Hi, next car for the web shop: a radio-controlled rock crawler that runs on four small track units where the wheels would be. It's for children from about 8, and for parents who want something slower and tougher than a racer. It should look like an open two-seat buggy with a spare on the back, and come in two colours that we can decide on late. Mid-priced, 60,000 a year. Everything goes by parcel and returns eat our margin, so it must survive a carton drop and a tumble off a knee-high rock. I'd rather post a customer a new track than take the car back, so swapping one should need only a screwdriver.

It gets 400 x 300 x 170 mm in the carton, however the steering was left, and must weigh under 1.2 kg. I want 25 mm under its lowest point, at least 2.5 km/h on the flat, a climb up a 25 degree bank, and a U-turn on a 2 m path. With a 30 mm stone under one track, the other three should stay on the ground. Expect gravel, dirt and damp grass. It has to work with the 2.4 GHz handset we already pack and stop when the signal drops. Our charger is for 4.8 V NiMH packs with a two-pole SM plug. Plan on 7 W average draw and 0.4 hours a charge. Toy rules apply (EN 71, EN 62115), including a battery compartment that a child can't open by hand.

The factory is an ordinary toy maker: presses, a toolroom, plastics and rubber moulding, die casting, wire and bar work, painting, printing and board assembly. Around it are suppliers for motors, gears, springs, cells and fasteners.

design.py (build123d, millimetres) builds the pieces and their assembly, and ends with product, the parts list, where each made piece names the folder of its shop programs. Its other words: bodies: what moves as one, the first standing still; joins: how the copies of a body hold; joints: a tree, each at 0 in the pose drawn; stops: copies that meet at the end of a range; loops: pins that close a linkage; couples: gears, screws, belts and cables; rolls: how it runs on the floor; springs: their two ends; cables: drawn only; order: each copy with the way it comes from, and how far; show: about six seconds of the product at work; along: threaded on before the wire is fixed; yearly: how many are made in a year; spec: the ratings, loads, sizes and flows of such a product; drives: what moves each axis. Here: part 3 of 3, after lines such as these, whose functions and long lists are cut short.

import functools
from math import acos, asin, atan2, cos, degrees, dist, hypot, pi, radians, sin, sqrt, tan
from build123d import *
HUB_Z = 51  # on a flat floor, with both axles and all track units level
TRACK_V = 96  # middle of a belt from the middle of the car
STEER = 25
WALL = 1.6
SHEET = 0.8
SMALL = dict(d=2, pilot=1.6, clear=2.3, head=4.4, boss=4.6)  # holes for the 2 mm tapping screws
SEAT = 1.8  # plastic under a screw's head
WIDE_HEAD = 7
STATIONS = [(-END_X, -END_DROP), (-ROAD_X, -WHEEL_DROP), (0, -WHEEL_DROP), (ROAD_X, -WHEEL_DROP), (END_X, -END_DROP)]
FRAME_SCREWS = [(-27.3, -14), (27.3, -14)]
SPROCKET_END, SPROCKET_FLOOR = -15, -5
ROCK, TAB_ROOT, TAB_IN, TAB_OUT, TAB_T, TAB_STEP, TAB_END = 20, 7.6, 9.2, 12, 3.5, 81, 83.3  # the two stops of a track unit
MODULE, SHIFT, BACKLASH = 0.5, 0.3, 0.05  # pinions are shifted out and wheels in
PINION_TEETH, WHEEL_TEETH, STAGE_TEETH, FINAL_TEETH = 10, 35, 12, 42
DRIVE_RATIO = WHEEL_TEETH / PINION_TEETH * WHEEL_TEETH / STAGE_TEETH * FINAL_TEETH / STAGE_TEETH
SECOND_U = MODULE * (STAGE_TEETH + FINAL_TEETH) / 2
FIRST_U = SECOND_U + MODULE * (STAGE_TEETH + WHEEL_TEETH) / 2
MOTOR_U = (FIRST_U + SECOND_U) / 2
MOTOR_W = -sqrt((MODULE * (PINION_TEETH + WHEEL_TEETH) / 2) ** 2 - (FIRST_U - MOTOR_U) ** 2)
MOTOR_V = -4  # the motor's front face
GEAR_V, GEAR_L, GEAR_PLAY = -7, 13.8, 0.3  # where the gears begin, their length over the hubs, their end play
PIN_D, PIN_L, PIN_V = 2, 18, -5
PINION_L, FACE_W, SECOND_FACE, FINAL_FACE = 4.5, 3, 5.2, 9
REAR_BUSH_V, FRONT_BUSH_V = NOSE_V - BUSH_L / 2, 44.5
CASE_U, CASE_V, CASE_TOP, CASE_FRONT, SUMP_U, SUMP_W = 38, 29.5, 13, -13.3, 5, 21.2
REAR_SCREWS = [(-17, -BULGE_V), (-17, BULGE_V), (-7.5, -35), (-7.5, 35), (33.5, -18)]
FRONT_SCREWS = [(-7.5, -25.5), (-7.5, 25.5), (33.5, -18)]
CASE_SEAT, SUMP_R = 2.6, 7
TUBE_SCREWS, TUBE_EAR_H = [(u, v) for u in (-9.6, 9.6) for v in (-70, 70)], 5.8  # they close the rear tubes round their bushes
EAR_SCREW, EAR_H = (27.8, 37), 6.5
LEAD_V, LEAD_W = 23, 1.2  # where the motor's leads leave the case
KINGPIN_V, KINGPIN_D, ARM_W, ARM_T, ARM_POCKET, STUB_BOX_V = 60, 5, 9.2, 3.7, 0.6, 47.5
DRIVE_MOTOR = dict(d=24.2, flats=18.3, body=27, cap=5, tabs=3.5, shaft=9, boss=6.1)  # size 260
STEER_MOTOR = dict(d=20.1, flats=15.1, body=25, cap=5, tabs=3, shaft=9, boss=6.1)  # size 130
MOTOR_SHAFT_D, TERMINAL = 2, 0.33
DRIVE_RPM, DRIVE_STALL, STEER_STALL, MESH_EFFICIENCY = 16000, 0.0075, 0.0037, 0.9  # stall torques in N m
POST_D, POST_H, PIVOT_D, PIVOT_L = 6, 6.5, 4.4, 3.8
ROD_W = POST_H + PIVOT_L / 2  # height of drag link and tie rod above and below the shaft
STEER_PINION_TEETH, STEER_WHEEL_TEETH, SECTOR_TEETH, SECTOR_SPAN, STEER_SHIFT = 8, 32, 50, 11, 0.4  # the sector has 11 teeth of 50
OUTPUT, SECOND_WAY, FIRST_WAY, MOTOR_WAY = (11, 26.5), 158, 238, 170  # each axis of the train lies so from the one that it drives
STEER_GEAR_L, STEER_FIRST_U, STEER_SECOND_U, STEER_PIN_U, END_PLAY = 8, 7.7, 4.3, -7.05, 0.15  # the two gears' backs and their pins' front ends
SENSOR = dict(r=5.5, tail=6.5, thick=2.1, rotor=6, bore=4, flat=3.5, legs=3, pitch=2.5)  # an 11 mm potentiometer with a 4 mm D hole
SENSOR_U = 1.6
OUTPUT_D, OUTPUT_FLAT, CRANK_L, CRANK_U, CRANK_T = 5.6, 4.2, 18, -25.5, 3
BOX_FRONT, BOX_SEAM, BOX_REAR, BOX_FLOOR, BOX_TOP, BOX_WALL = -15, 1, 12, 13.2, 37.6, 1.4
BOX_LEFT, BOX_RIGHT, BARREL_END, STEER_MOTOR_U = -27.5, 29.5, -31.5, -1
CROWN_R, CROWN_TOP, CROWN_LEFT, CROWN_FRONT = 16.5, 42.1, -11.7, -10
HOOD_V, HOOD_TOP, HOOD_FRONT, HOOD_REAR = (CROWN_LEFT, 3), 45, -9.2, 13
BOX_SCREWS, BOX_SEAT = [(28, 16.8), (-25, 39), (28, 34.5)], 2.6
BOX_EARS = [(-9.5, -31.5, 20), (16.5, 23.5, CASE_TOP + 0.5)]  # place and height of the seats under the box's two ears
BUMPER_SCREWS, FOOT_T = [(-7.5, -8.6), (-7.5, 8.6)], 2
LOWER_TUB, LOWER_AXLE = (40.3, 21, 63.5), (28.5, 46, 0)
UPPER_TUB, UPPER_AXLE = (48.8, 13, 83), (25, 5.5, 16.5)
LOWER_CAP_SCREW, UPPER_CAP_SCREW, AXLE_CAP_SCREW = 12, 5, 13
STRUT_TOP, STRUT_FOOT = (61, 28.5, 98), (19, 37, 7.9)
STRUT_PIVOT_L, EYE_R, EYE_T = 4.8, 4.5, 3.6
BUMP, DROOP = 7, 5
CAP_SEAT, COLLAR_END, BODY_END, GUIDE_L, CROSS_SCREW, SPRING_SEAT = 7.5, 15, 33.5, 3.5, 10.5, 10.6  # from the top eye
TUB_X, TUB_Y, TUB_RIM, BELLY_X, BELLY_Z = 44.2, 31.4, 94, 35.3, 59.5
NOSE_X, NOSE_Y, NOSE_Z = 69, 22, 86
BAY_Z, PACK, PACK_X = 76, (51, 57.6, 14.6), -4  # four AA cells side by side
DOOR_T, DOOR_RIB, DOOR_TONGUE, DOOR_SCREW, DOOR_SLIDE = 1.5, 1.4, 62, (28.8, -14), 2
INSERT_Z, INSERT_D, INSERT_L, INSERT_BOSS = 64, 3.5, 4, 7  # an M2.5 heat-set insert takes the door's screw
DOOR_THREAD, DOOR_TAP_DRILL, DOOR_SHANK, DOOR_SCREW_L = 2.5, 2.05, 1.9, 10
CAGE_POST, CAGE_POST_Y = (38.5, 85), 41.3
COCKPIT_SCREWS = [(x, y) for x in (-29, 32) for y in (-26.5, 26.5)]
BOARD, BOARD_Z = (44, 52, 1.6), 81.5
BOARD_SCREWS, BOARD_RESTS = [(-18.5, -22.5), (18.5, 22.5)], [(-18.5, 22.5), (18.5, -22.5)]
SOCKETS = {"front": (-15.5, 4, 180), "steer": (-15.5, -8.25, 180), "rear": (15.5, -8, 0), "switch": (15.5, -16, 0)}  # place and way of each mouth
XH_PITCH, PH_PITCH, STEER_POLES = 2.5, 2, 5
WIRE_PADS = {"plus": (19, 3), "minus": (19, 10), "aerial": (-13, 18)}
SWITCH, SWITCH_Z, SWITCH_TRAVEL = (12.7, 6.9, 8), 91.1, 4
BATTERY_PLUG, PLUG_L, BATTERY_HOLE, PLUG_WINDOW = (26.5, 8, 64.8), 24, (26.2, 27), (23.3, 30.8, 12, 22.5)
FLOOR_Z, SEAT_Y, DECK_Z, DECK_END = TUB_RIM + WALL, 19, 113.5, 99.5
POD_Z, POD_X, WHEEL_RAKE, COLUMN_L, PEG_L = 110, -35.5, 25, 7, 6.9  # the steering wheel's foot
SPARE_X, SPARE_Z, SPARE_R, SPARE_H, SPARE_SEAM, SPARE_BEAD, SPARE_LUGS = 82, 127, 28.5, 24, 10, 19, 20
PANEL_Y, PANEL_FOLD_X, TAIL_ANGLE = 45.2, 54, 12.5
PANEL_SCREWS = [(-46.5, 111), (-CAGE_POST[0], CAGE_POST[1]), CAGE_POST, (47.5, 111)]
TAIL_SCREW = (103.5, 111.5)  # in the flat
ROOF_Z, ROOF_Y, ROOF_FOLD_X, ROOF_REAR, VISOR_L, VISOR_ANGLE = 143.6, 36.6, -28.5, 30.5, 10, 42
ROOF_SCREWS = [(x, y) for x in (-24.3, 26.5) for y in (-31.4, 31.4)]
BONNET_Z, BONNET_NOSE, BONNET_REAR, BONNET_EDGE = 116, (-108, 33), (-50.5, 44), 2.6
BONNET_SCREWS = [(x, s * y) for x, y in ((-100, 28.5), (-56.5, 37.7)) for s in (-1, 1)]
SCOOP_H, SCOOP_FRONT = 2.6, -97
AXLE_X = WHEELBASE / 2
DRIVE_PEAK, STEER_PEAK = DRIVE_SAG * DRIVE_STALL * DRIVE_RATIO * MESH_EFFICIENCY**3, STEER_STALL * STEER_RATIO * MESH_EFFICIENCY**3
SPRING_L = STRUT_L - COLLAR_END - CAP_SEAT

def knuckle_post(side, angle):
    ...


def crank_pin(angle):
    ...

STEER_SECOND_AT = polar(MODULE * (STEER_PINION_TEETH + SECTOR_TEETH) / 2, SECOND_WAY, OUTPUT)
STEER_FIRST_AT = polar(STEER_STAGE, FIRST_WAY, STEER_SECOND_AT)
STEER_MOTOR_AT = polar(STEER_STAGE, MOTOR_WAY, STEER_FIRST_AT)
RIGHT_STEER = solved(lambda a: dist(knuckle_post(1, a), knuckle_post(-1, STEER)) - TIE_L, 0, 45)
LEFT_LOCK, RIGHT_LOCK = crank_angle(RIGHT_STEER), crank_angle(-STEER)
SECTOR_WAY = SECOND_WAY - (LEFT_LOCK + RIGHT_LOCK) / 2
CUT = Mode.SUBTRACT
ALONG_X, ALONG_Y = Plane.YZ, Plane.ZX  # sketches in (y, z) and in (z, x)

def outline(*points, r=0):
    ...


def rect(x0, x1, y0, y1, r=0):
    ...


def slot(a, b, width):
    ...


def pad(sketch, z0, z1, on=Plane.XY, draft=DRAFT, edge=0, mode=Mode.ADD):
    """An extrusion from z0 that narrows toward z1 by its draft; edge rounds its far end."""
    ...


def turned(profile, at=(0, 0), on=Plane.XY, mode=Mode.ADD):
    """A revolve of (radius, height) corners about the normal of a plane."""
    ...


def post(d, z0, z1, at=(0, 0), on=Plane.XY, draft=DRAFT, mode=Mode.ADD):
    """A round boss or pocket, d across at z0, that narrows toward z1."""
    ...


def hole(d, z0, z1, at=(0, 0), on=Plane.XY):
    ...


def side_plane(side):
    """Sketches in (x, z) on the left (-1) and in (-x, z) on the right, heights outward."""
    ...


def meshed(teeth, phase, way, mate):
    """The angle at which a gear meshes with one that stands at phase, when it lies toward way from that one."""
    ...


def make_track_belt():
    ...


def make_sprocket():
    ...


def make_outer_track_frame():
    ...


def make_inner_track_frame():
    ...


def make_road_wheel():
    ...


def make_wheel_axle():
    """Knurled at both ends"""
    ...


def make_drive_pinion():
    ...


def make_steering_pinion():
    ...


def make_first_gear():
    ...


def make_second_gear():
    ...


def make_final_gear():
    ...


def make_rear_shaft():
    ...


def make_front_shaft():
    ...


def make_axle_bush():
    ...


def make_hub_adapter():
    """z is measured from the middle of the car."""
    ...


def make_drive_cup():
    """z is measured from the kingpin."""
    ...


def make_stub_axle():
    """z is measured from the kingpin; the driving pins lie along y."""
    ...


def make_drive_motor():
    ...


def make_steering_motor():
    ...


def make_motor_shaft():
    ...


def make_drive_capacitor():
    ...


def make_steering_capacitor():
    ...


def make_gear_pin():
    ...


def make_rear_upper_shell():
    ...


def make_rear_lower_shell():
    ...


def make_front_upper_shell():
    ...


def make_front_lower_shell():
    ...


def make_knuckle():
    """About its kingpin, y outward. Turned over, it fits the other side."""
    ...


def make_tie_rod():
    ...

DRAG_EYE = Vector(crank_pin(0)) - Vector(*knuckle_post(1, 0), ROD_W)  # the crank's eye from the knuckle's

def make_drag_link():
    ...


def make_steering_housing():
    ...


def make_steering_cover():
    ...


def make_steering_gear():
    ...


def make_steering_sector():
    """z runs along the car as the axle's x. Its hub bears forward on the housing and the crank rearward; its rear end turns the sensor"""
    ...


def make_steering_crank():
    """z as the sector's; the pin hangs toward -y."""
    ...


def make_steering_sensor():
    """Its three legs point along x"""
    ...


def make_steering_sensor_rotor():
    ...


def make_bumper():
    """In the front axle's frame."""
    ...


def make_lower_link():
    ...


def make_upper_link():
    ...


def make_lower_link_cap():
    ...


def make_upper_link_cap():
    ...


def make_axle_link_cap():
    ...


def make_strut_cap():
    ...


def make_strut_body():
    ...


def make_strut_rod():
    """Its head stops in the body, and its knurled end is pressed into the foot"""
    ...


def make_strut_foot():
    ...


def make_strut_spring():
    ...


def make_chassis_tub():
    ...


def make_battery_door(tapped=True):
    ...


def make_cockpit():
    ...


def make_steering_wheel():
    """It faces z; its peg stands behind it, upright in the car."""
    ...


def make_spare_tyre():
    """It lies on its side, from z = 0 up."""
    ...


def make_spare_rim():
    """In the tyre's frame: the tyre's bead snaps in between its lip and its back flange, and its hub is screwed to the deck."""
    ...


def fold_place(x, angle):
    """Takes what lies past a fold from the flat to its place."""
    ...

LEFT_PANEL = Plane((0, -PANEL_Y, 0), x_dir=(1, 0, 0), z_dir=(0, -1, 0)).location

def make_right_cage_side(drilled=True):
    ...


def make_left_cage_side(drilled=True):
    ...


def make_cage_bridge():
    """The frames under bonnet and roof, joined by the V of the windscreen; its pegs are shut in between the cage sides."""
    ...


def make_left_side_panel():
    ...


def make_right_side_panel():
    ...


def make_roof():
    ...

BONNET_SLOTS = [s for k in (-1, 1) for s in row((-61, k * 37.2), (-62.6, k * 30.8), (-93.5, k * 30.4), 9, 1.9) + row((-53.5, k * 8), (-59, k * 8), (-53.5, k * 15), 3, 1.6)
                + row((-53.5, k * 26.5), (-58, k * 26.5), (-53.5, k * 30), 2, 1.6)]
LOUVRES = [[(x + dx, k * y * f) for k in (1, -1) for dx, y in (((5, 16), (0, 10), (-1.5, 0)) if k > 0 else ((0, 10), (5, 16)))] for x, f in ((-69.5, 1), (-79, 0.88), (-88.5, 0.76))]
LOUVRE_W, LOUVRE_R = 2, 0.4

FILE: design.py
def louvre_corners(line):
    return [(x + LOUVRE_W / 2, y) for x, y in line] + [(x - LOUVRE_W / 2, y) for x, y in line[::-1]]


def bonnet_form(t, rear, deep=BONNET_EDGE + 0.2):
    """The bonnet's form, t under its skin, with the top at z = 0; it runs on to x = rear."""
    (x0, y0), (x1, y1) = BONNET_NOSE, BONNET_REAR
    wide = y0 + (y1 - y0) * (rear + 8 - x0) / (x1 - x0)
    plan = outline((x0 + t, y0 - t), (rear + 8, wide - t), (rear + 8, t - wide), (x0 + t, t - y0), r=5 - t)
    with BuildPart() as form:
        pad(plan, -deep - t, -t, draft=0, edge=BONNET_EDGE - t)
        rise = lambda x: SCOOP_H * (x - SCOOP_FRONT) / (x1 - SCOOP_FRONT)
        half = lambda x: 13.5 + 7 * (x - SCOOP_FRONT) / (x1 - SCOOP_FRONT)
        loft([Plane.YZ.offset(x) * outline((-half(x), rise(x) - t), (half(x), rise(x) - t), (half(x) + 2.4 * (rise(x) + 0.5), -0.5 - t), (-half(x) - 2.4 * (rise(x) + 0.5), -0.5 - t)) for x in (SCOOP_FRONT - 2, rear + 1)], ruled=True)
        pad(rect(-200, rear, -100, 100), -30, 10, draft=0, mode=Mode.INTERSECT)
    return form.part


def make_bonnet():
    with BuildPart() as bonnet:
        add(bonnet_form(0, BONNET_REAR[0]))
        add(bonnet_form(SHEET, BONNET_REAR[0] + 1), mode=CUT)
        with BuildSketch(Plane.XY.offset(-2)):
            add([slot(*s) for s in BONNET_SLOTS] + [outline(*louvre_corners(line), r=LOUVRE_R) for line in LOUVRES])
            with Locations(*BONNET_SCREWS):
                Circle(SMALL["clear"] / 2)
        extrude(amount=8, mode=CUT)
    return bonnet.part


# ---------------------------------------------------------------- electrics and screws
def make_receiver_board():
    with BuildPart() as board:
        pad(rect(-BOARD[0] / 2, BOARD[0] / 2, -BOARD[1] / 2, BOARD[1] / 2), 0, BOARD[2], draft=0)
        for at in BOARD_SCREWS:
            hole(2.2, 0, BOARD[2], at)
    return board.part


def make_battery_pack():
    length, width, d = PACK
    with BuildPart() as pack:
        with BuildSketch(ALONG_X.offset(-length / 2)):
            with GridLocations((width - d) / 3, 0, 4, 1):
                Circle(d / 2)
            Rectangle(width - d, d - 1.6)
        extrude(amount=length)
    return pack.part


def make_battery_plug():
    """JST SM, two poles: the pack's plug and the car's socket, which latch together, as one solid"""
    with BuildPart() as plug:
        Box(6.6, PLUG_L, 8)
        with Locations((0, 0, -4.6)):
            Box(3, 10, 1.2)
    return plug.part


def xh_socket(poles):
    """JST XH, side entry; the mouth faces x and the pins lie under the origin."""
    end = XH_PITCH * (poles - 1) / 2
    pad(rect(-2.3, 9.2, -end - 2.45, end + 2.45), 0, 6.1, draft=0)
    pad(rect(3, 9.2, -end - 1.75, end + 1.75), 0.8, 5.2, draft=0, mode=CUT)
    pad(rect(3, 9.2, 0.05 - end, end - 0.05), 5.2, 6.1, draft=0, mode=CUT)


def xh_plug(poles):
    end = XH_PITCH * (poles - 1) / 2
    pad(rect(3, 11, -end - 1.77, end + 1.77), 0.85, 5.15, draft=0)
    pad(rect(4, 11, 0.15 - end, end - 0.15), 5.15, 5.9, draft=0)


def make_motor_socket():
    with BuildPart() as socket:
        xh_socket(2)
    return socket.part


def make_motor_plug():
    with BuildPart() as plug:
        xh_plug(2)
    return plug.part


def make_steering_socket():
    with BuildPart() as socket:
        xh_socket(STEER_POLES)
    return socket.part


def make_steering_plug():
    with BuildPart() as plug:
        xh_plug(STEER_POLES)
    return plug.part


def make_switch_socket():
    """JST PH, two poles, side entry; it lies as the XH sockets do."""
    with BuildPart() as socket:
        pad(rect(-1.35, 6.25, -2.95, 2.95), 0, 4.8, draft=0)
        pad(rect(1.4, 6.25, -2.4, 2.4), 0.6, 4.2, draft=0, mode=CUT)
        pad(rect(1.4, 6.25, -0.6, 0.6), 4.2, 4.8, draft=0, mode=CUT)
    return socket.part


def make_switch_plug():
    with BuildPart() as plug:
        pad(rect(1.4, 8.25, -2.42, 2.42), 0.65, 4.15, draft=0)
        pad(rect(2.4, 8.25, -0.5, 0.5), 4.15, 4.8, draft=0)
    return plug.part


def make_power_switch():
    """The lever points along z and slides along x."""
    length, width, height = SWITCH
    with BuildPart() as body:
        pad(rect(-length / 2, length / 2, -width / 2, width / 2), 0, height, draft=0)
        pad(rect(-2.1 - SWITCH_TRAVEL / 2, 2.1 + SWITCH_TRAVEL / 2, -1.6, 1.6), height - 1, height, draft=0, mode=CUT)
        with GridLocations(4.7, 0, 3, 1):
            pad(rect(-0.6, 0.6, -0.2, 0.2), -3.2, 0, draft=0)
    return body.part


def make_switch_lever():
    with BuildPart() as lever:
        pad(rect(-2 - SWITCH_TRAVEL / 2, 2 - SWITCH_TRAVEL / 2, -1.5, 1.5), SWITCH[2] - 0.95, SWITCH[2] + 4, draft=0)
    return lever.part


def tapping_screw(d, length, washer=0):
    """Pan head with a cross recess; the shank points down from the face that bears."""
    head, high, seat = 0.95 * d, 0.83 * d, [(washer / 2, 0), (washer / 2, 0.6), (0.95 * d, 0.8)] if washer else [(0.95 * d, 0), (0.95 * d, 0.4 * d)]
    top = high * (0.8 if washer else 1)
    turned([(0, -length), (0.1 * d, -length), (d / 2, 0.8 * d - length), (d / 2, 0), *seat, (0.68 * head, top), (0, top)])
    for a, b in ((0.5 * d, 0.12 * d), (0.12 * d, 0.5 * d)):
        pad(rect(-a, a, -b, b), top, top - 0.4 * d, draft=0, mode=CUT)


def make_panel_screw():
    with BuildPart() as screw:
        tapping_screw(2, 5)
    return screw.part


def make_small_screw():
    with BuildPart() as screw:
        tapping_screw(2, 6)
    return screw.part


def make_cage_screw():
    with BuildPart() as screw:
        tapping_screw(2, 10)
    return screw.part


def make_case_screw():
    with BuildPart() as screw:
        tapping_screw(2.6, 8)
    return screw.part


def make_pivot_screw():
    with BuildPart() as screw:
        tapping_screw(2, 8, WIDE_HEAD)
    return screw.part


def make_door_screw():
    """A captive pan-head screw: behind its short thread the shank is waisted."""
    r, neck = DOOR_THREAD / 2, INSERT_L - DOOR_SCREW_L
    with BuildPart() as screw:
        turned([(0, -DOOR_SCREW_L), (r - 0.3, -DOOR_SCREW_L), (r, 0.3 - DOOR_SCREW_L), (r, neck - 0.3), (DOOR_SHANK / 2, neck), (DOOR_SHANK / 2, 0), (2.5, 0), (2.5, 1.1), (1.7, 2.1), (0, 2.1)])
        for a, b in ((1.3, 0.3), (0.3, 1.3)):
            pad(rect(-a, a, -b, b), 2.1, 1, draft=0, mode=CUT)
    return screw.part


def make_door_insert():
    with BuildPart() as insert:
        post(INSERT_D, 0, -INSERT_L, draft=0)
        hole(DOOR_THREAD, 0, -INSERT_L)
    return insert.part


# ---------------------------------------------------------------- where each copy stands, what moves with it, and the order of assembly
places, bodies, joins, joints, stops, loops, couples, springs, drives, cables, wheels = {}, {"chassis": []}, [], [], [], [], [], [], [], [], []
CAR = Location()
AXLES = {"front": Location((-AXLE_X, 0, HUB_Z)), "rear": Location((AXLE_X, 0, HUB_Z), (0, 0, 180))}
X, Y, Z = Vector(1, 0, 0), Vector(0, 1, 0), Vector(0, 0, 1)


def put(piece, place, body="chassis"):
    places.setdefault(piece, []).append(place)
    bodies.setdefault(body, []).append(name := f"{piece}-{len(places[piece])}")
    return name


def point(frame, *at):
    return [round(v, 4) for v in (frame * Pos(*at)).position]


def way(frame, direction):
    return [round(v, 6) for v in (frame * Pos(direction)).position - frame.position]


def step(copies, frame=CAR, direction=Z, travel=40):
    return {"put": copies if isinstance(copies, list) else [copies], "from": way(frame, Vector(direction)), "travel": travel}


def group(name, steps, frame=CAR, direction=Z, travel=40):
    return [{"group": name, "steps": steps}, step("@" + name, frame, direction, travel)]


def screws(piece, frame, seats, direction, body="chassis", travel=30):
    return step([put(piece, frame * Plane(tuple(at), z_dir=direction).location, body) for at in seats], frame, direction, travel)


def hinge(name, on, frame, at=(0, 0, 0), axis=Z, **more):
    joints.append({"name": name, "type": "hinge", "on": on, "moves": name, "at": point(frame, *at), "axis": way(frame, axis), **more})


def mesh(follower, driver, copies, teeth):
    couples.append({"follows": follower, "drive": driver, "ratio": -teeth[1] / teeth[0], "between": copies})


def motor(name, kind, on, frame, phase, pinion_z):
    """A motor with its pinion and capacitor; frame lies on its front face."""
    can, shaft = put(f"{kind} motor", frame, on), put(f"{kind} motor shaft", frame, name)
    pinion, disc = put(f"{kind} pinion", frame * Pos(0, 0, pinion_z) * Rot(0, 0, phase), name), put(f"{kind} capacitor", frame, on)
    hinge(name, on, frame)
    joins.extend([[pinion, shaft, "press"], [disc, can, "solder"]])
    return can, shaft, pinion, [{"put": [can, shaft]}, step(pinion, frame, Z, 15), step(disc, frame, -Z, 10)]


def track_unit(name, hub, on, drive, tabs):
    """hub: x along the unit, y up, z outward."""
    frame, back = f"{name} track", hub * Rot(0, 180, 0)
    outer, inner, sprocket = put("Outer track frame", hub, frame), put("Inner track frame", back, frame), put("Sprocket", hub, drive)
    belt = put("Track belt", hub if way(hub, Z)[1] < 0 else back, frame)
    hinge(frame, on, hub, range=[-ROCK, ROCK], holds_by="load", lifted=True)
    stops.extend({"joint": frame, "at": a, "between": [inner, tab]} for a, tab in zip((-ROCK, ROCK), tabs))
    steps = [{"put": [outer]}, step(sprocket, hub, -Z), step(inner, hub, -Z), screws("Case screw", back, [(*at, SEAT) for at in FRAME_SCREWS], Z, frame)]
    pairs = []
    for k, at in enumerate(STATIONS, 1):
        body = f"{name} wheels {k}"
        pairs.append([put("Wheel axle", hub * Pos(*at), body), put("Road wheel", hub * Pos(*at), body), put("Road wheel", hub * Pos(*at) * Rot(0, 180, 0), body)])
        hinge(body, frame, hub, (*at, 0))
        joins.extend([wheel, pairs[-1][0], "press"] for wheel in pairs[-1][1:])
        couples.append({"follows": body, "drive": drive, "between": [pairs[-1][1], sprocket], "belt": belt})
    steps += [step([p[k] for p in pairs], hub, d) for k, d in enumerate((Z, Z, -Z))] + [{"put": [belt], "in_place": "wound"}]  # the closed belt is stretched on
    if name.startswith("rear"):
        wheels.append([f"{name} wheels 3", pairs[2][1]])
    return group(frame, steps, hub, Z) + [screws("Case screw", hub, [(0, 0, SPROCKET_FLOOR + SEAT)], Z, drive)]


def link(name, piece, top, foot, axle, carries=False):
    """A link with a ball at each end."""
    along = (Vector(foot) - Vector(top)).normalized()
    copy = put(piece, Plane((Vector(top) + Vector(foot)) / 2, x_dir=along, z_dir=along.cross(Z if piece == "Upper link" else Y)).location, name)
    joints.append({"name": name, "type": "ball", "on": "chassis", "moves": name, "at": list(top), "axis": list(along), "range": LINK_SWING})
    if carries:
        joints.append({"name": axle, "type": "ball", "on": name, "moves": axle, "at": list(foot), "axis": list(X), "range": AXLE_SWING})
    else:
        loops.append({"between": [name, axle], "type": "ball", "at": list(foot)})
    return copy


def strut(name, top, foot, axle):
    down, out = (Vector(foot) - Vector(top)).normalized(), Y * (1 if top[1] > 0 else -1)
    frame = Plane(tuple(top), x_dir=out.cross(down), z_dir=down).location
    cap, body = put("Strut cap", frame, f"{name} strut"), put("Strut body", frame, f"{name} strut")
    rod, end, coil = put("Strut rod", frame, f"{name} rod"), put("Strut foot", frame, f"{name} rod"), put("Strut spring", frame * Location((0, 0, COLLAR_END + SPRING_L), (180, 0, 0)), f"{name} rod")
    joints.append({"name": f"{name} strut", "type": "ball", "on": "chassis", "moves": f"{name} strut", "at": list(top), "axis": list(out), "range": STRUT_SWING})
    joints.append({"name": f"{name} rod", "type": "slide", "on": f"{name} strut", "moves": f"{name} rod", "at": point(frame, 0, 0, BODY_END), "axis": list(down), "range": [-BUMP, DROOP], "lifted": True})
    stops.extend([{"joint": f"{name} rod", "at": -BUMP, "between": [rod, cap]}, {"joint": f"{name} rod", "at": DROOP, "between": [rod, body]}])
    loops.append({"between": [f"{name} rod", axle], "type": "ball", "at": list(foot)})
    springs.append({"copy": coil, "from": [f"{name} rod", point(frame, 0, 0, COLLAR_END + SPRING_L)], "to": [f"{name} strut", point(frame, 0, 0, COLLAR_END)]})
    joins.extend([[rod, end, "press"], [coil, end, "press"]])  # the last coil's grip only keeps the spring on until its preload seats it
    steps = [{"put": [body]}, step(rod, frame, -Z), step(cap, frame, -Z, 20), screws("Small screw", frame, [(0, 4.1, CROSS_SCREW)], Y, f"{name} strut"), step(coil, frame, Z), step(end, frame, Z, 20)]
    return group(f"{name} strut", steps, CAR, out) + [screws("Pivot screw", CAR, [Vector(at) + out * (STRUT_PIVOT_L / 2)], out, on) for at, on in ((top, "chassis"), (foot, axle))]

def steering(frame, on):
    """The steering box, and the links from its crank to the knuckles."""
    across = lambda at, u=0: frame * Plane((u, *at), x_dir=Y, z_dir=X).location
    second = meshed(SECTOR_TEETH, SECTOR_WAY + LEFT_LOCK, SECOND_WAY, STEER_PINION_TEETH)
    first = meshed(STEER_WHEEL_TEETH, second, FIRST_WAY, STEER_PINION_TEETH)
    phase = meshed(STEER_WHEEL_TEETH, first, MOTOR_WAY, STEER_PINION_TEETH) - 90
    can, shaft, pinion, steps = motor("steering motor", "Steering", on, across(STEER_MOTOR_AT, STEER_MOTOR_U) * Rot(0, 0, 90), phase, STEER_FIRST_U + 0.2 - PINION_L - STEER_MOTOR_U)
    housing, cover, output = put("Steering housing", frame, on), put("Steering cover", frame, on), across(OUTPUT) * Rot(0, 0, LEFT_LOCK)
    sector, crank = put("Steering sector", output, "steering"), put("Steering crank", output, "steering")
    sensor = [put("Steering sensor", across(OUTPUT, SENSOR_U), on), put("Steering sensor rotor", output * Pos(0, 0, SENSOR_U), "steering")]
    hinge("steering", on, output, range=[0, RIGHT_LOCK - LEFT_LOCK])
    train, pins = [], []
    for stage, at, u, angle in (("second", STEER_SECOND_AT, STEER_SECOND_U, second), ("first", STEER_FIRST_AT, STEER_FIRST_U, first)):
        train.append(put("Steering gear", across(at, u) * Rot(0, 0, angle) * Rot(180, 0, 0), f"steering {stage} gear"))
        hinge(f"steering {stage} gear", on, across(at))
        pins.append(put("Gear pin", across(at, STEER_PIN_U), on))
    mesh("steering second gear", "steering", [train[0], sector], (STEER_PINION_TEETH, SECTOR_TEETH))
    mesh("steering first gear", "steering second gear", train[::-1], (STEER_PINION_TEETH, STEER_WHEEL_TEETH))
    mesh("steering motor", "steering first gear", [pinion, train[1]], (STEER_PINION_TEETH, STEER_WHEEL_TEETH))
    drives.append({"joint": "steering", "by": [can, shaft], "rated": round(STEER_PEAK / 3, 3), "peak": round(STEER_PEAK, 3), "speed": 300})
    box = [{"put": [housing]}, *group("steering motor", steps, frame, X), step(pins, frame, X), step(sector, frame, X, 50), step(sensor, frame, X), *[step(wheel, frame, X) for wheel in train], step(cover, frame, X),
           screws("Small screw", frame, [(BOX_SEAM - BOX_SEAT, *at) for at in BOX_SCREWS], -X, on), step(crank, frame, -X), screws("Small screw", output, [(0, 0, CRANK_U - 1.4)], -Z, "steering")]
    left, right = (Vector(*knuckle_post(side, angle), 0) for side, angle in ((-1, STEER), (1, RIGHT_STEER)))
    tie = put("Tie rod", frame * Plane((left + right) / 2 - Z * ROD_W, x_dir=(right - left).cross(Z), z_dir=Z).location, "tie rod")
    pin_at, eye_at = Vector(crank_pin(LEFT_LOCK)), right + Z * ROD_W
    lie = lambda a: Plane((0, 0, 0), x_dir=a, z_dir=a.cross(Z)).location
    drag = put("Drag link", frame * Pos(eye_at) * lie(pin_at - eye_at) * lie(DRAG_EYE).inverse(), "drag link")
    joints.append({"name": "drag link", "type": "ball", "on": "steering", "moves": "drag link", "at": point(frame, *pin_at), "axis": list(X), "range": DRAG_SWING})
    loops.append({"between": ["drag link", "right knuckle"], "type": "ball", "at": point(frame, *eye_at)})
    hinge("tie rod", "right knuckle", frame, right - Z * ROD_W, range=[-1, TIE_SWING])
    loops.append({"between": ["tie rod", "left knuckle"], "at": point(frame, *(left - Z * ROD_W)), "axis": list(Z)})
    reach = POST_H + PIVOT_L
    return [step(drag, frame), screws("Pivot screw", frame, [right + Z * reach], Z, "right knuckle"),
            {**group("steering box", box)[0]}, {"put": ["@steering box"], "path": [way(frame, X * 5), way(frame, Z * 50)]},
            screws("Case screw", frame, [(u, v, w + SEAT) for u, v, w in BOX_EARS], Z, on), screws("Pivot screw", frame, [pin_at - X * (PIVOT_L / 2)], -X, "steering"),
            step(tie, frame, -Z), *[screws("Pivot screw", frame, [at - Z * reach], -Z, body) for at, body in ((left, "left knuckle"), (right, "right knuckle"))],
            step(put("Bumper", frame, on), frame, -X), screws("Case screw", frame, [(*at, -CASE_TOP - FOOT_T) for at in BUMPER_SCREWS], -Z, on)]


def axle(end):
    """One axle with its drive and links; gives its steps, and those of its struts and track units. Gears and journals are greased as they go in."""
    frame, on, drive, front = AXLES[end], f"{end} axle", f"{end} drive", end == "front"
    gears = lambda u, v, w=0: frame * Plane((u, v, w), x_dir=X, z_dir=-Y).location
    lower, upper = (put(f"{end.title()} {half} shell", frame, on) for half in ("lower", "upper"))
    links = {}
    for piece, top, foot in (("Upper link", UPPER_TUB, UPPER_AXLE), ("Lower link", LOWER_TUB, LOWER_AXLE)):
        for side, hand in ((-1, "left"), (1, "right")):
            e = -1 if front else 1
            links.setdefault(piece, []).append(link(f"{end} {hand} {piece.lower()}", piece, (e * top[0], side * top[1], top[2]), point(frame, foot[0], -e * side * foot[1], foot[2]), on, not links.get("Upper link") and piece == "Upper link"))
    second = meshed(FINAL_TEETH, 0, 0, STAGE_TEETH)
    first = meshed(WHEEL_TEETH, second, 0, STAGE_TEETH)
    phase = meshed(WHEEL_TEETH, first, degrees(atan2(MOTOR_W, MOTOR_U - FIRST_U)), PINION_TEETH)
    can, rotor, pinion, motor_steps = motor(f"{end} motor", "Drive", on, gears(MOTOR_U, MOTOR_V, MOTOR_W), phase, MOTOR_V - GEAR_V - 0.1)
    steps, train, pins = [{"put": [lower]}, *group(f"{end} motor", motor_steps)], [], []
    for stage, u, angle in (("first", FIRST_U, first), ("second", SECOND_U, second)):
        train.append(put(f"{stage.title()} gear", gears(u, GEAR_V) * Rot(0, 0, angle), f"{end} {stage} gear"))
        hinge(f"{end} {stage} gear", on, gears(u, GEAR_V))
        pins.append(put("Gear pin", gears(u, PIN_V), on))
    pair = [{"group": f"{end} gears", "steps": [{"put": [train[0]]}, step(train[1], frame, -Y), step(pins, frame, Y)]},  # a gripper on each; meshed, they roll over the final gear into their seats
            {"put": [f"@{end} gears"], "turn": {"at": point(frame, MODULE * FINAL_TEETH / 2, 0, 0), "axis": way(frame, -Y), "angle": 16}, "path": [way(frame, Vector(1.2, 0, 0.5)), way(frame, Z * 40)]}]
    shaft, final = put(f"{end.title()} shaft", gears(0, 0), drive), put("Final gear", gears(0, GEAR_V), drive)
    hinge(drive, on, frame, axis=-Y if front else Y)
    for follower, driver, copies, teeth in ((f"{end} second gear", drive, [train[1], final], (STAGE_TEETH, FINAL_TEETH * (1 if front else -1))), (f"{end} first gear", f"{end} second gear", train, (STAGE_TEETH, WHEEL_TEETH)),
                                            (f"{end} motor", f"{end} first gear", [pinion, train[0]], (PINION_TEETH, WHEEL_TEETH))):
        mesh(follower, driver, copies, teeth)
    drives.append({"joint": drive, "by": [can, rotor], "rated": round(DRIVE_PEAK / 3, 3), "peak": round(DRIVE_PEAK, 3), "speed": round(6 * DRIVE_RPM / DRIVE_RATIO, -1)})
    line, later = [{"put": [shaft]}, step(final, frame, -Y, 90)], []  # two grippers carry the shaft by the pieces at its ends, and keep them on
    for side in (-1, 1):
        out, hand = frame * side_plane(side).location, "left" if (side < 0) == front else "right"
        bush = put("Axle bush", out * Pos(0, 0, FRONT_BUSH_V if front else REAR_BUSH_V), on)
        if front:
            angle, name = STEER if side < 0 else RIGHT_STEER, f"{hand} knuckle"
            swivel = frame * Location((0, side * KINGPIN_V, 0), (0, 0, angle))
            cup, spindle = put("Drive cup", out * Pos(0, 0, KINGPIN_V), drive), swivel * side_plane(side).location
            knuckle, stub = put("Knuckle", swivel * Rot(90 - 90 * side, 0, 0), name), put("Stub axle", spindle, f"{hand} stub")
            hinge(name, on, swivel, range=[-STEER - RIGHT_STEER, 0])
            stops.extend({"joint": name, "at": a, "between": [knuckle, upper]} for a in (-STEER - RIGHT_STEER, 0))
            hinge(f"{hand} stub", name, swivel, axis=-Y)
            couples.append({"follows": f"{hand} stub", "drive": drive, "ratio": 1, "between": [stub, cup]})  # pins in a slot: at lock its speed swings 10% within a turn
            line += group(f"{hand} cup", [{"put": [cup]}, step(bush, out, -Z)], out) + group(name, [{"put": [knuckle]}, step(stub, spindle, -Z)], out)
            later += track_unit(f"{end} {hand}", spindle * Pos(0, 0, TRACK_V - KINGPIN_V), name, f"{hand} stub", (knuckle, knuckle))
        else:
            line += group(f"{hand} hub", [{"put": [put("Hub adapter", out, drive)]}, step(bush, out)], out)
            later += track_unit(f"{end} {hand}", out * Pos(0, 0, TRACK_V), on, drive, (lower, upper)[::side])
        later[:0] = strut(f"{end} {hand}", (STRUT_TOP[0] * (-1 if front else 1), STRUT_TOP[1] * (-1 if hand == "left" else 1), STRUT_TOP[2]), point(frame, STRUT_FOOT[0], side * STRUT_FOOT[1], STRUT_FOOT[2]), on)
    steps += [*group(f"{end} shaft", line), *pair, step(links["Lower link"]), step(upper),
              screws("Case screw", frame, [(*at, -CASE_SEAT) for at in (FRONT_SCREWS if front else REAR_SCREWS)], -Z, on),
              screws("Small screw", frame, [(EAR_SCREW[0], s * EAR_SCREW[1], -SEAT) for s in (-1, 1)] + [(*at, -SEAT) for at in TUBE_SCREWS if not front], -Z, on),
              step(links["Upper link"]), step(put("Axle link cap", frame * Location((UPPER_AXLE[0], 0, UPPER_AXLE[2]), (180, 0, 0)), on)),
              screws("Small screw", frame, [(UPPER_AXLE[0], s * AXLE_CAP_SCREW, UPPER_AXLE[2] + SEAT) for s in (-1, 1)], Z, on)]
    steps = group(on, steps + (steering(frame, on) if front else []), CAR, -Z, 80)
    turned_end = Rot(0, 0, 180 if front else 0)
    for piece, (x, _, z), y in (("Upper link cap", UPPER_TUB, UPPER_CAP_SCREW), ("Lower link cap", LOWER_TUB, LOWER_CAP_SCREW)):
        steps += [step(put(piece, turned_end * Pos(x, 0, z)), CAR, -Z, 60), screws("Small screw", turned_end, [(x, s * y, z - SEAT) for s in (-1, 1)], -Z)]
    return steps, later


def electrics():
    board_at = Pos(0, 0, BOARD_Z)
    board, sockets, plugs = put("Receiver board", board_at), [], []
    for name, (x, y, angle) in SOCKETS.items():
        at, kind = board_at * Location((x, y, BOARD[2]), (0, 0, angle)), {"steer": "Steering", "switch": "Switch"}.get(name, "Motor")
        sockets.append(put(f"{kind} socket", at))
        plugs.append((put(f"{kind} plug", at), at))
        joins.extend([[sockets[-1], board, "solder"], [plugs[-1][0], sockets[-1], "press"]])
    switch_at = Plane((NOSE_X - WALL - 0.2 - SWITCH[2], 0, SWITCH_Z), x_dir=Y, z_dir=X).location
    switch = [put("Power switch", switch_at), put("Switch lever", switch_at, "power switch")]
    joints.append({"name": "power switch", "type": "slide", "on": "chassis", "moves": "power switch", "at": point(switch_at, 0, 0, SWITCH[2]), "axis": list(Y), "range": [0, SWITCH_TRAVEL]})
    return [*group("board", [{"put": [board]}, step(sockets)]), screws("Small screw", board_at, [(*at, BOARD[2]) for at in BOARD_SCREWS], Z), step(switch), *[step(plug, at, X, 8) for plug, at in plugs]]


def bodywork():
    """Cage and panels go on as one, by four screws."""
    cockpit, bridge = put("Cockpit", CAR), put("Cage bridge", CAR)
    wheel_at = Plane((POD_X, -SEAT_Y, POD_Z + 2.6), x_dir=Y, z_dir=(cos(radians(WHEEL_RAKE)), 0, sin(radians(WHEEL_RAKE)))).location * Pos(0, 0, COLUMN_L)
    wheel, spare_at = put("Steering wheel", wheel_at), Pos(SPARE_X, 0, SPARE_Z)
    joins.append([wheel, cockpit, "glue"])
    steps = [step(cockpit), screws("Case screw", CAR, [(*at, FLOOR_Z) for at in COCKPIT_SCREWS], Z), step(wheel)]
    body, mounts = [{"put": [put("Right cage side", CAR)]}, step(bridge, CAR, -Y), step(put("Left cage side", CAR), CAR, -Y)], []
    body += [step(put("Roof", Location((0, 0, ROOF_Z), (0, 0, 180)))), screws("Panel screw", CAR, [(*at, ROOF_Z + SHEET) for at in ROOF_SCREWS], Z),
             step(put("Bonnet", Pos(0, 0, BONNET_Z))), screws("Panel screw", CAR, [(*at, BONNET_Z) for at in BONNET_SCREWS], Z)]
    for side, hand in ((-1, "Left"), (1, "Right")):
        frame = LEFT_PANEL if side < 0 else Plane((0, PANEL_Y, 0), x_dir=X, z_dir=Y).location
        body += [step(put(f"{hand} side panel", frame), frame), screws("Panel screw", frame, [(x, -side * z, SHEET) for x, z in PANEL_SCREWS if z != CAGE_POST[1]], Z),
                 screws("Panel screw", frame * fold_place(PANEL_FOLD_X, TAIL_ANGLE), [(TAIL_SCREW[0], -side * TAIL_SCREW[1], SHEET)], Z)]
        mounts.append(screws("Cage screw", frame, [(x, -side * z, SHEET) for x, z in PANEL_SCREWS if z == CAGE_POST[1]], Z))
    tyre, rim = put("Spare tyre", spare_at), put("Spare rim", spare_at)
    joins.append([tyre, rim, "snap"])
    return steps + group("body", body, travel=90) + mounts + group("spare", [{"put": [tyre]}, step(rim)]) + [screws("Case screw", spare_at, [(0, 0, 6 + SEAT)], Z)]


def battery():
    return [step(put("Battery pack", Pos(PACK_X, 0, BELLY_Z + DOOR_RIB + PACK[2] / 2)), CAR, -Z), step(put("Battery plug", Pos(BATTERY_PLUG)), CAR, -Z),
            {"put": [put("Battery door", CAR)], "path": [[DOOR_SLIDE, 0, 0], [0, 0, -40]]}, screws("Door screw", CAR, [(*DOOR_SCREW, BELLY_Z - DOOR_T)], -Z)]


TIE_SWING, LINK_SWING, AXLE_SWING = 60, [-17, 17], {"tilt": [-21, 21], "lean": [-21, 21], "turn": [-15, 15]}
STRUT_SWING, DRAG_SWING = {"tilt": [-9, 9], "lean": [-9, 9], "turn": [-15, 15]}, {"tilt": [-10, 10], "lean": [-10, 10], "turn": [-70, 70]}
tub, insert = put("Chassis tub", CAR), put("Door insert", Location((*DOOR_SCREW, INSERT_Z), (180, 0, 0)))
joins.append([insert, tub, "press"])
order = [{"put": [tub]}, step(insert, CAR, -Z, 20)]
(front_steps, front_later), (rear_steps, rear_later) = axle("front"), axle("rear")
order += front_steps + rear_steps + electrics() + front_later + rear_later + bodywork() + battery()


def stride(seconds, turns, steering=-LEFT_LOCK, rods=(0, 0, 0, 0), pitch=(0, 0, 0, 0)):
    corners = [f"{end} {hand}" for end in AXLES for hand in ("left", "right")]
    return {"move": {"front drive": 360 * turns, "rear drive": 360 * turns, "steering": steering, **{f"{c} rod": v for c, v in zip(corners, rods)}, **{f"{c} track": v for c, v in zip(corners, pitch)}},
            "seconds": seconds, "steady": True}


show = [stride(0.6, 0), stride(0.8, 0.5), stride(0.9, 1, rods=(-6.8, -3.6, 0, 0), pitch=(-15, 0, 0, 0)), stride(0.9, 1.5, rods=(0, 0, -6.8, -3.6), pitch=(0, 0, 15, 0)),
        stride(0.8, 2), stride(0.8, 2.3, RIGHT_LOCK - LEFT_LOCK), stride(1.2, 2.6, 0)]

# Supply: the 4.8 V NiMH pack with its own resettable fuse, through its plug (3 A lasting) to the board's main transistor (6 A).
# The slide switch, by the pair from the socket "switch", carries only that transistor's gate current.
# Rails: 4.8 V for the H-bridges, each behind a resettable fuse of its own; ahead of the fuses, 3.3 V, 30 mA, for receiver, controller and steering sensor.
# Front and rear drive motor: an H-bridge each, by the pairs from "front" and "rear". Each takes 0.6 A on the flat, 1.4 A for the seconds of a 30 degree
# climb and 2 A stalled; its fuse holds 1.1 A and trips at 1.95 A, so one jammed axle is cut off. The rear axle is the front one turned round,
# so the rear bridge's inputs are crossed on the board: the two pairs are alike, and the motors turn opposite ways.
# Steering motor: an H-bridge, by two of the five leads from "steer". It takes 0.6 A to hold a turn, about 1 A while it skids the belts round and 1.9 A stalled;
# its fuse holds 0.75 A and trips at 1.5 A. The three fuses together hold less than the pack's plug bears.
# Steering sensor: 3.3 V, wiper and ground, by the other three leads. The controller runs the motor to the angle that the handset asks, and stops it there.
# The controller's program is loaded through the board's test pads, and is not part of this design.
# There are no brakes or stop button: the switch cuts everything, and the bridges open when the handset's signal is lost.
# Each harness hangs in a loop between axle and tub, and a knot behind the wall of its case takes its pull; the knots are left out
LEAD_D, LEAD_GAP, PACK_LEAD_D, PACK_LEAD_GAP, AERIAL_D = 1.2, 0.65, 1.6, 0.85, 0.8  # 24 AWG to motors, sensor and switch, 22 AWG from the pack


def lead(colour, *runs, d=LEAD_D):
    """A wire through runs of (body, frame, points)."""
    stations = [(body, Vector(point(frame, *at))) for body, frame, points in runs for at in points]
    ends = [at for _, at in stations]
    ways = [((b - at).normalized() if b != at else Vector()) + ((at - a).normalized() if a != at else Vector()) for a, at, b in zip(ends[:1] + ends, ends, ends[1:] + ends[-1:])]
    cables.append({"d": d, "finish": f"{colour} plastic", "through": [[body, list(at), [round(v, 4) for v in w.normalized()]] for (body, at), w in zip(stations, ways)]})


def plug_mouth(socket, across, end=11, high=3):
    x, y, angle = SOCKETS[socket]
    return "chassis", Location((x, y, BOARD_Z + BOARD[2]), (0, 0, angle)), [(end + 6, across, high + 0.2), (end, across, high)]


def steering_lead(pole, inside):
    """One of five, from -2 to 2: out of the box under its hood, and across to the board."""
    g, frame = 2 * pole * LEAD_GAP, AXLES["front"]
    v, w = sum(HOOD_V) / 2 + g, (CROWN_TOP + HOOD_TOP - BOX_WALL) / 2
    lead("black", ("front axle", frame, inside + [(-1, v, w), (BOX_SEAM + 2, v, w), (BOX_REAR, v, w), (BOX_REAR + 4, v, w - 0.2), (25, g - 3, 38), (34, g - 1.4, 27), (42, g - 0.6, 22.5)]),
         ("chassis", frame, [(48.5, g - 1.2, 27.5), (53.4, g - 2, 36.2), (60, g - 3, 39.6), (73, 1.5 * g - 7, 39.6)]), plug_mouth("steer", -pole * XH_PITCH))


for colour, k in (("red", 1), ("black", -1)):
    g = k * LEAD_GAP
    for end, frame in AXLES.items():
        tab = MOTOR_U + k * TERMINAL * DRIVE_MOTOR["d"]
        inside = [(tab, 25.4, MOTOR_W + 1), (tab + 0.4, 25.4, MOTOR_W + 6), (tab + 4.4, 24.6 + g, LEAD_W)] + [(28, 24.6 + g, LEAD_W + 0.6)] * (k < 0)
        lead(colour, (f"{end} axle", frame, inside + [(CASE_U - 1, LEAD_V + g, LEAD_W), (CASE_U + 2, LEAD_V + g, LEAD_W + 0.2), (CASE_U + 11, 22 + g, 3), (CASE_U + 18, 21 + g, 10)]),
             ("chassis", frame, [(53, 20 + g, 18), (46, 19 + g, 24), (47.5, 15.5 + g, 31), (53.4, 13 + g, 36.2), (60, 11.6 + g, 39.6), (73, abs(SOCKETS[end][1]) + 1 + g, 39.6)]), plug_mouth(end, -k * XH_PITCH / 2))
    v, w = STEER_MOTOR_AT
    tab, beside = w + k * TERMINAL * STEER_MOTOR["d"], (v + 8.55, w + k * 5)
    between_bosses = [(-9.6, -8, 32.6), (-6.6, -7.2, 36.8), (-4.8, -6.85, 41)] if k > 0 else [(-9.6, -5.6, 19.4), (-7.4, -3, 23), (-6.4, -4.9, 27.6), (-5.6, -6.1, 32), (-4.9, -5.55, 37), (-4.2, -5.55, 41)]
    steering_lead(-2 if k > 0 else -1, [(-28, v + 1, tab), (-27.8, v + 6, tab - k * 0.4), (-25, *beside), (-21, *beside), (-14, *beside), *between_bosses])
    pole, y = NOSE_X - WALL - 0.2 - SWITCH[2] - 3.2, -4.7 * (k < 0)
    lead(colour, ("chassis", CAR, [(pole, y, SWITCH_Z), (pole - 5, y - 0.4, SWITCH_Z + 0.3), (43, -8.4 + 1.6 * k, 92.6), (36, -14 + 1.3 * k, 89.4)]), plug_mouth("switch", k * PH_PITCH / 2, 8.25, 2.4))
    (x, y, z), g = BATTERY_PLUG, k * PACK_LEAD_GAP
    past_boss = [(23.4, DOOR_SCREW[1] + dy, z + 1.4 + g) for dy in (-3, 3)]
    lead(colour, ("chassis", CAR, [(PACK_X + PACK[0] / 2, -23, z + 2 + g), *past_boss, (x - 0.8 + 1.2 * g, y - PLUG_L / 2 - 3, z + 0.3 + g / 2), (x - 0.6 + 1.4 * g, y - PLUG_L / 2, z)]), d=PACK_LEAD_D)
    rise = [(x + 1.4 * g, y + PLUG_L / 2, z), (x + 1.2 * g, BATTERY_HOLE[1] - 2, z + 1.6), *[(BATTERY_HOLE[0] + 1.1 * g, BATTERY_HOLE[1], up) for up in (z + 7, BAY_Z, BOARD_Z)], (x + 1.2 * g - 1, 22, 87.4)]
    land = WIRE_PADS["plus" if k > 0 else "minus"]
    lead(colour, ("chassis", CAR, rise + [(land[0] + 2.4 + 1.4 * k, land[1] + 4.6, 88.6), (*land, 86), (*land, BOARD_Z + BOARD[2])]), d=PACK_LEAD_D)
for k in range(3):  # the sensor's leads run forward from its legs, and over the output's boss
    (v, w), u, level = OUTPUT, -5 - 1.25 * k, OUTPUT[1] + (1 - k) * SENSOR["pitch"]
    tip = v + SENSOR["tail"] + SENSOR["legs"]
    steering_lead(2 - k, [(SENSOR_U + SENSOR["thick"] / 2, tip, level), (1, tip + 1.9, level), (u + 2.4, tip + 2.2, level + 0.4), (u, tip + 0.6, 32.6), (u, 16, 36.4), (u, 7, 38.2), (u + 0.4, 0.6 - 1.3 * k, 39.4), (-3.6, -1.65 - 1.3 * k, 42.2)])
# The aerial is a quarter-wave wire, and its end is free.
x, y = WIRE_PADS["aerial"]
lead("black", ("chassis", CAR, [(x, y, BOARD_Z + BOARD[2]), (x + 0.6, y + 1.6, 87.4), (x + 5, y + 7, 91), (x + 24, y + 9.6, 92)]), d=AERIAL_D)

if __name__ == "__main__":
    assembly = Compound(children=[
        places["Chassis tub"][0] * make_chassis_tub(),  # Chassis tub-1
        places["Front lower shell"][0] * make_front_lower_shell(),  # Front lower shell-1
        places["Front upper shell"][0] * make_front_upper_shell(),  # Front upper shell-1
        *[place * part for part in [make_upper_link()] for place in places["Upper link"]],  # Upper link
        *[place * part for part in [make_lower_link()] for place in places["Lower link"]],  # Lower link
        *[place * part for part in [make_drive_motor()] for place in places["Drive motor"]],  # Drive motor
        *[place * part for part in [make_motor_shaft()] for place in places["Drive motor shaft"]],  # Drive motor shaft
        *[place * part for part in [make_drive_pinion()] for place in places["Drive pinion"]],  # Drive pinion
        *[place * part for part in [make_drive_capacitor()] for place in places["Drive capacitor"]],  # Drive capacitor
        *[place * part for part in [make_first_gear()] for place in places["First gear"]],  # First gear
        *[place * part for part in [make_gear_pin()] for place in places["Gear pin"]],  # Gear pin
        *[place * part for part in [make_second_gear()] for place in places["Second gear"]],  # Second gear
        places["Front shaft"][0] * make_front_shaft(),  # Front shaft-1
        *[place * part for part in [make_final_gear()] for place in places["Final gear"]],  # Final gear
        *[place * part for part in [make_axle_bush()] for place in places["Axle bush"]],  # Axle bush
        *[place * part for part in [make_drive_cup()] for place in places["Drive cup"]],  # Drive cup
        *[place * part for part in [make_knuckle()] for place in places["Knuckle"]],  # Knuckle
        *[place * part for part in [make_stub_axle()] for place in places["Stub axle"]],  # Stub axle
        *[place * part for part in [make_outer_track_frame()] for place in places["Outer track frame"]],  # Outer track frame
        *[place * part for part in [make_inner_track_frame()] for place in places["Inner track frame"]],  # Inner track frame
        *[place * part for part in [make_sprocket()] for place in places["Sprocket"]],  # Sprocket
        *[place * part for part in [make_track_belt()] for place in places["Track belt"]],  # Track belt
        *[place * part for part in [make_case_screw()] for place in places["Case screw"]],  # Case screw
        *[place * part for part in [make_wheel_axle()] for place in places["Wheel axle"]],  # Wheel axle
        *[place * part for part in [make_road_wheel()] for place in places["Road wheel"]],  # Road wheel
        *[place * part for part in [make_strut_cap()] for place in places["Strut cap"]],  # Strut cap
        *[place * part for part in [make_strut_body()] for place in places["Strut body"]],  # Strut body
        *[place * part for part in [make_strut_rod()] for place in places["Strut rod"]],  # Strut rod
        *[place * part for part in [make_strut_foot()] for place in places["Strut foot"]],  # Strut foot
        *[place * part for part in [make_strut_spring()] for place in places["Strut spring"]],  # Strut spring
        *[place * part for part in [make_small_screw()] for place in places["Small screw"]],  # Small screw
        *[place * part for part in [make_pivot_screw()] for place in places["Pivot screw"]],  # Pivot screw
        *[place * part for part in [make_axle_link_cap()] for place in places["Axle link cap"]],  # Axle link cap
        places["Steering motor"][0] * make_steering_motor(),  # Steering motor-1
        places["Steering motor shaft"][0] * make_motor_shaft(),  # Steering motor shaft-1
        places["Steering pinion"][0] * make_steering_pinion(),  # Steering pinion-1
        places["Steering capacitor"][0] * make_steering_capacitor(),  # Steering capacitor-1
        places["Steering housing"][0] * make_steering_housing(),  # Steering housing-1
        places["Steering cover"][0] * make_steering_cover(),  # Steering cover-1
        *[place * part for part in [make_steering_gear()] for place in places["Steering gear"]],  # Steering gear
        places["Steering sector"][0] * make_steering_sector(),  # Steering sector-1
        places["Steering crank"][0] * make_steering_crank(),  # Steering crank-1
        places["Steering sensor"][0] * make_steering_sensor(),  # Steering sensor-1
        places["Steering sensor rotor"][0] * make_steering_sensor_rotor(),  # Steering sensor rotor-1
        places["Tie rod"][0] * make_tie_rod(),  # Tie rod-1
        places["Drag link"][0] * make_drag_link(),  # Drag link-1
        places["Bumper"][0] * make_bumper(),  # Bumper-1
        *[place * part for part in [make_upper_link_cap()] for place in places["Upper link cap"]],  # Upper link cap
        *[place * part for part in [make_lower_link_cap()] for place in places["Lower link cap"]],  # Lower link cap
        places["Rear lower shell"][0] * make_rear_lower_shell(),  # Rear lower shell-1
        places["Rear upper shell"][0] * make_rear_upper_shell(),  # Rear upper shell-1
        places["Rear shaft"][0] * make_rear_shaft(),  # Rear shaft-1
        *[place * part for part in [make_hub_adapter()] for place in places["Hub adapter"]],  # Hub adapter
        places["Receiver board"][0] * make_receiver_board(),  # Receiver board-1
        *[place * part for part in [make_motor_socket()] for place in places["Motor socket"]],  # Motor socket
        *[place * part for part in [make_motor_plug()] for place in places["Motor plug"]],  # Motor plug
        places["Steering socket"][0] * make_steering_socket(),  # Steering socket-1
        places["Steering plug"][0] * make_steering_plug(),  # Steering plug-1
        places["Switch socket"][0] * make_switch_socket(),  # Switch socket-1
        places["Switch plug"][0] * make_switch_plug(),  # Switch plug-1
        places["Power switch"][0] * make_power_switch(),  # Power switch-1
        places["Switch lever"][0] * make_switch_lever(),  # Switch lever-1
        places["Cockpit"][0] * make_cockpit(),  # Cockpit-1
        places["Cage bridge"][0] * make_cage_bridge(),  # Cage bridge-1
        places["Steering wheel"][0] * make_steering_wheel(),  # Steering wheel-1
        places["Right cage side"][0] * make_right_cage_side(),  # Right cage side-1
        places["Left cage side"][0] * make_left_cage_side(),  # Left cage side-1
        places["Roof"][0] * make_roof(),  # Roof-1
        *[place * part for part in [make_panel_screw()] for place in places["Panel screw"]],  # Panel screw
        places["Bonnet"][0] * make_bonnet(),  # Bonnet-1
        places["Left side panel"][0] * make_left_side_panel(),  # Left side panel-1
        *[place * part for part in [make_cage_screw()] for place in places["Cage screw"]],  # Cage screw
        places["Right side panel"][0] * make_right_side_panel(),  # Right side panel-1
        places["Spare tyre"][0] * make_spare_tyre(),  # Spare tyre-1
        places["Spare rim"][0] * make_spare_rim(),  # Spare rim-1
        places["Battery pack"][0] * make_battery_pack(),  # Battery pack-1
        places["Battery plug"][0] * make_battery_plug(),  # Battery plug-1
        places["Battery door"][0] * make_battery_door(),  # Battery door-1
        places["Door insert"][0] * make_door_insert(),  # Door insert-1
        places["Door screw"][0] * make_door_screw(),  # Door screw-1
    ])


def made(name, material, finish="black plastic", **more):
    return {name: {"folder": name.lower().replace(" ", "_"), "material": material, "finish": finish, **more}}


def bought(name, what, finish, material, grams, **more):
    return {name: {"bought": what, "finish": finish, "material": material, "grams": grams, **more}}


POM, NYLON, ALUMINIUM = "acetal (POM)", "PA6", "aluminium 5052-H32"
DRIVE_MOTOR_NAME, STEER_MOTOR_NAME = f"brushed DC motor 260, 4.8 V, {DRIVE_RPM} rpm, stall {DRIVE_STALL} N m at 3 A", f"small brushed DC motor 130, 3.7 V, 13000 rpm, stall {STEER_STALL} N m at 1.9 A"
SWITCH_NAME = "slide switch SPDT, 12.7 x 6.9, 4 mm travel, lever 4, 3 A"
SENSOR_NAME = "hollow-shaft potentiometer 10 kilohm, 11 x 12 x 2.1, 4 mm D hole"
pieces = {}
for entry in (
        *[made(name, "ABS") for name in (
            "Chassis tub", "Battery door", "Cockpit", "Steering wheel", "Spare rim", "Left cage side", "Right cage side", "Cage bridge", "Front upper shell", "Front lower shell", "Rear upper shell",
            "Rear lower shell", "Steering housing", "Steering cover", "Lower link cap", "Upper link cap", "Axle link cap", "Strut cap", "Strut body", "Strut foot", "Outer track frame", "Inner track frame", "Road wheel")],
        *[made(name, NYLON) for name in ("Lower link", "Upper link", "Knuckle", "Tie rod", "Drag link", "Steering crank", "Hub adapter", "Drive cup")],
        *[made(name, NYLON, "white plastic") for name in ("First gear", "Final gear")],
        *[made(name, POM, "white plastic") for name in ("Drive pinion", "Steering pinion", "Second gear", "Steering gear", "Steering sector", "Stub axle")],
        *[made(name, POM) for name in ("Sprocket", "Axle bush")],
        *[made(name, ALUMINIUM, "#1e1d20 paint") for name in ("Bonnet", "Roof", "Left side panel", "Right side panel")],
        *[made(name, "TPE", "black rubber") for name in ("Track belt", "Spare tyre")],
        *[made(name, "cold-heading steel C10C", "nickel") for name in ("Wheel axle", "Strut rod")],
        *[made(name, "free-cutting steel 11SMnPb30", "zinc steel") for name in ("Front shaft", "Rear shaft")],
        made("Bumper", "PP"), made("Strut spring", "stainless steel 304", "stainless steel"),
        made("Receiver board", "FR4", "green"),
        bought("Drive motor", DRIVE_MOTOR_NAME, "zinc steel", "steel", 30), bought("Drive motor shaft", DRIVE_MOTOR_NAME, "steel", "steel", 0.3),
        bought("Steering motor", STEER_MOTOR_NAME, "zinc steel", "steel", 16.6), bought("Steering motor shaft", STEER_MOTOR_NAME, "steel", "steel", 0.3),
        *[bought(f"{kind} capacitor", "ceramic disc capacitor 100 nF 50 V", "#c8832a plastic", "ceramic", 0.1) for kind in ("Drive", "Steering")],
        bought("Battery pack", "NiMH battery pack 4 x AA, 4.8 V 0.7 Ah, with resettable fuse, lead and plug", "#e8c51c plastic", "steel", 82),
        bought("Battery plug", "JST SM connector pair, 2 poles", "black plastic", "PA6", 1.2),
        bought("Motor socket", "JST XH header S2B-XH-A, 2 poles, 3 A", "white plastic", "PA6", 0.4), bought("Motor plug", "JST XH plug XHP-2, 2 poles, 3 A", "white plastic", "PA6", 0.3),
        bought("Steering socket", "JST XH header S5B-XH-A, 5 poles, 3 A", "white plastic", "PA6", 0.9), bought("Steering plug", "JST XH plug XHP-5, 5 poles, 3 A", "white plastic", "PA6", 0.6),
        bought("Switch socket", "JST PH header S2B-PH-K, 2 poles, 2 A", "white plastic", "PA6", 0.2), bought("Switch plug", "JST PH plug PHR-2, 2 poles, 2 A", "white plastic", "PA6", 0.1),
        bought("Steering sensor", SENSOR_NAME, "black plastic", "PA6", 0.3), bought("Steering sensor rotor", SENSOR_NAME, "white plastic", "PA6", 0.05),
        bought("Door screw", f"captive pan-head screw M{DOOR_THREAD} x {DOOR_SCREW_L}, thread {INSERT_L} long", "nickel", "steel", 0.5,
               threads=[{"male": True, "d": DOOR_THREAD, "pitch": 0.45, "from": [0, 0, INSERT_L - DOOR_SCREW_L], "to": [0, 0, -DOOR_SCREW_L]}]),
        bought("Power switch", SWITCH_NAME, "zinc steel", "zinc steel", 1.5), bought("Switch lever", SWITCH_NAME, "black plastic", "pom", 0.3),
        bought("Pivot screw", "washer-head tapping screw for plastics 2 x 8", "nickel", "steel", 0.4, threads=[{"male": True, "d": 2, "pitch": -0.89, "from": [0, 0, 0], "to": [0, 0, -8]}]),
        {"Gear pin": {"bought": f"ISO2338 {PIN_D}x{PIN_L}"}, "Door insert": {"bought": f"INSERT M{DOOR_THREAD}x{INSERT_L}"}},
        {name: {"bought": f"TAPPING {size}"} for name, size in (("Panel screw", "2x5"), ("Small screw", "2x6"), ("Cage screw", "2x10"), ("Case screw", "2.6x8"))}):
    pieces.update(entry)

product = {
    "name": "RC rock crawler toy car with four track units",
    "yearly": 60000,
    "pieces": pieces,
    "bodies": bodies,
    "joins": joins,
    "joints": joints,
    "stops": stops,
    "loops": loops,
    "couples": couples,
    "springs": springs,
    "drives": drives,
    "cables": cables,
    "rolls": {"along": [-1, 0, 0], "wheels": wheels, "driven_by": wheels[0][0]},
    "order": order,
    "show": show,
    # The length holds with the front units straight; mass, power and running time are estimates.
    "spec": {"size": [350, None, 151], "grams": 1000, "volts": 4.8, "watts": 7, "run_hours": 0.4, "use": "toy, outdoor"},
}
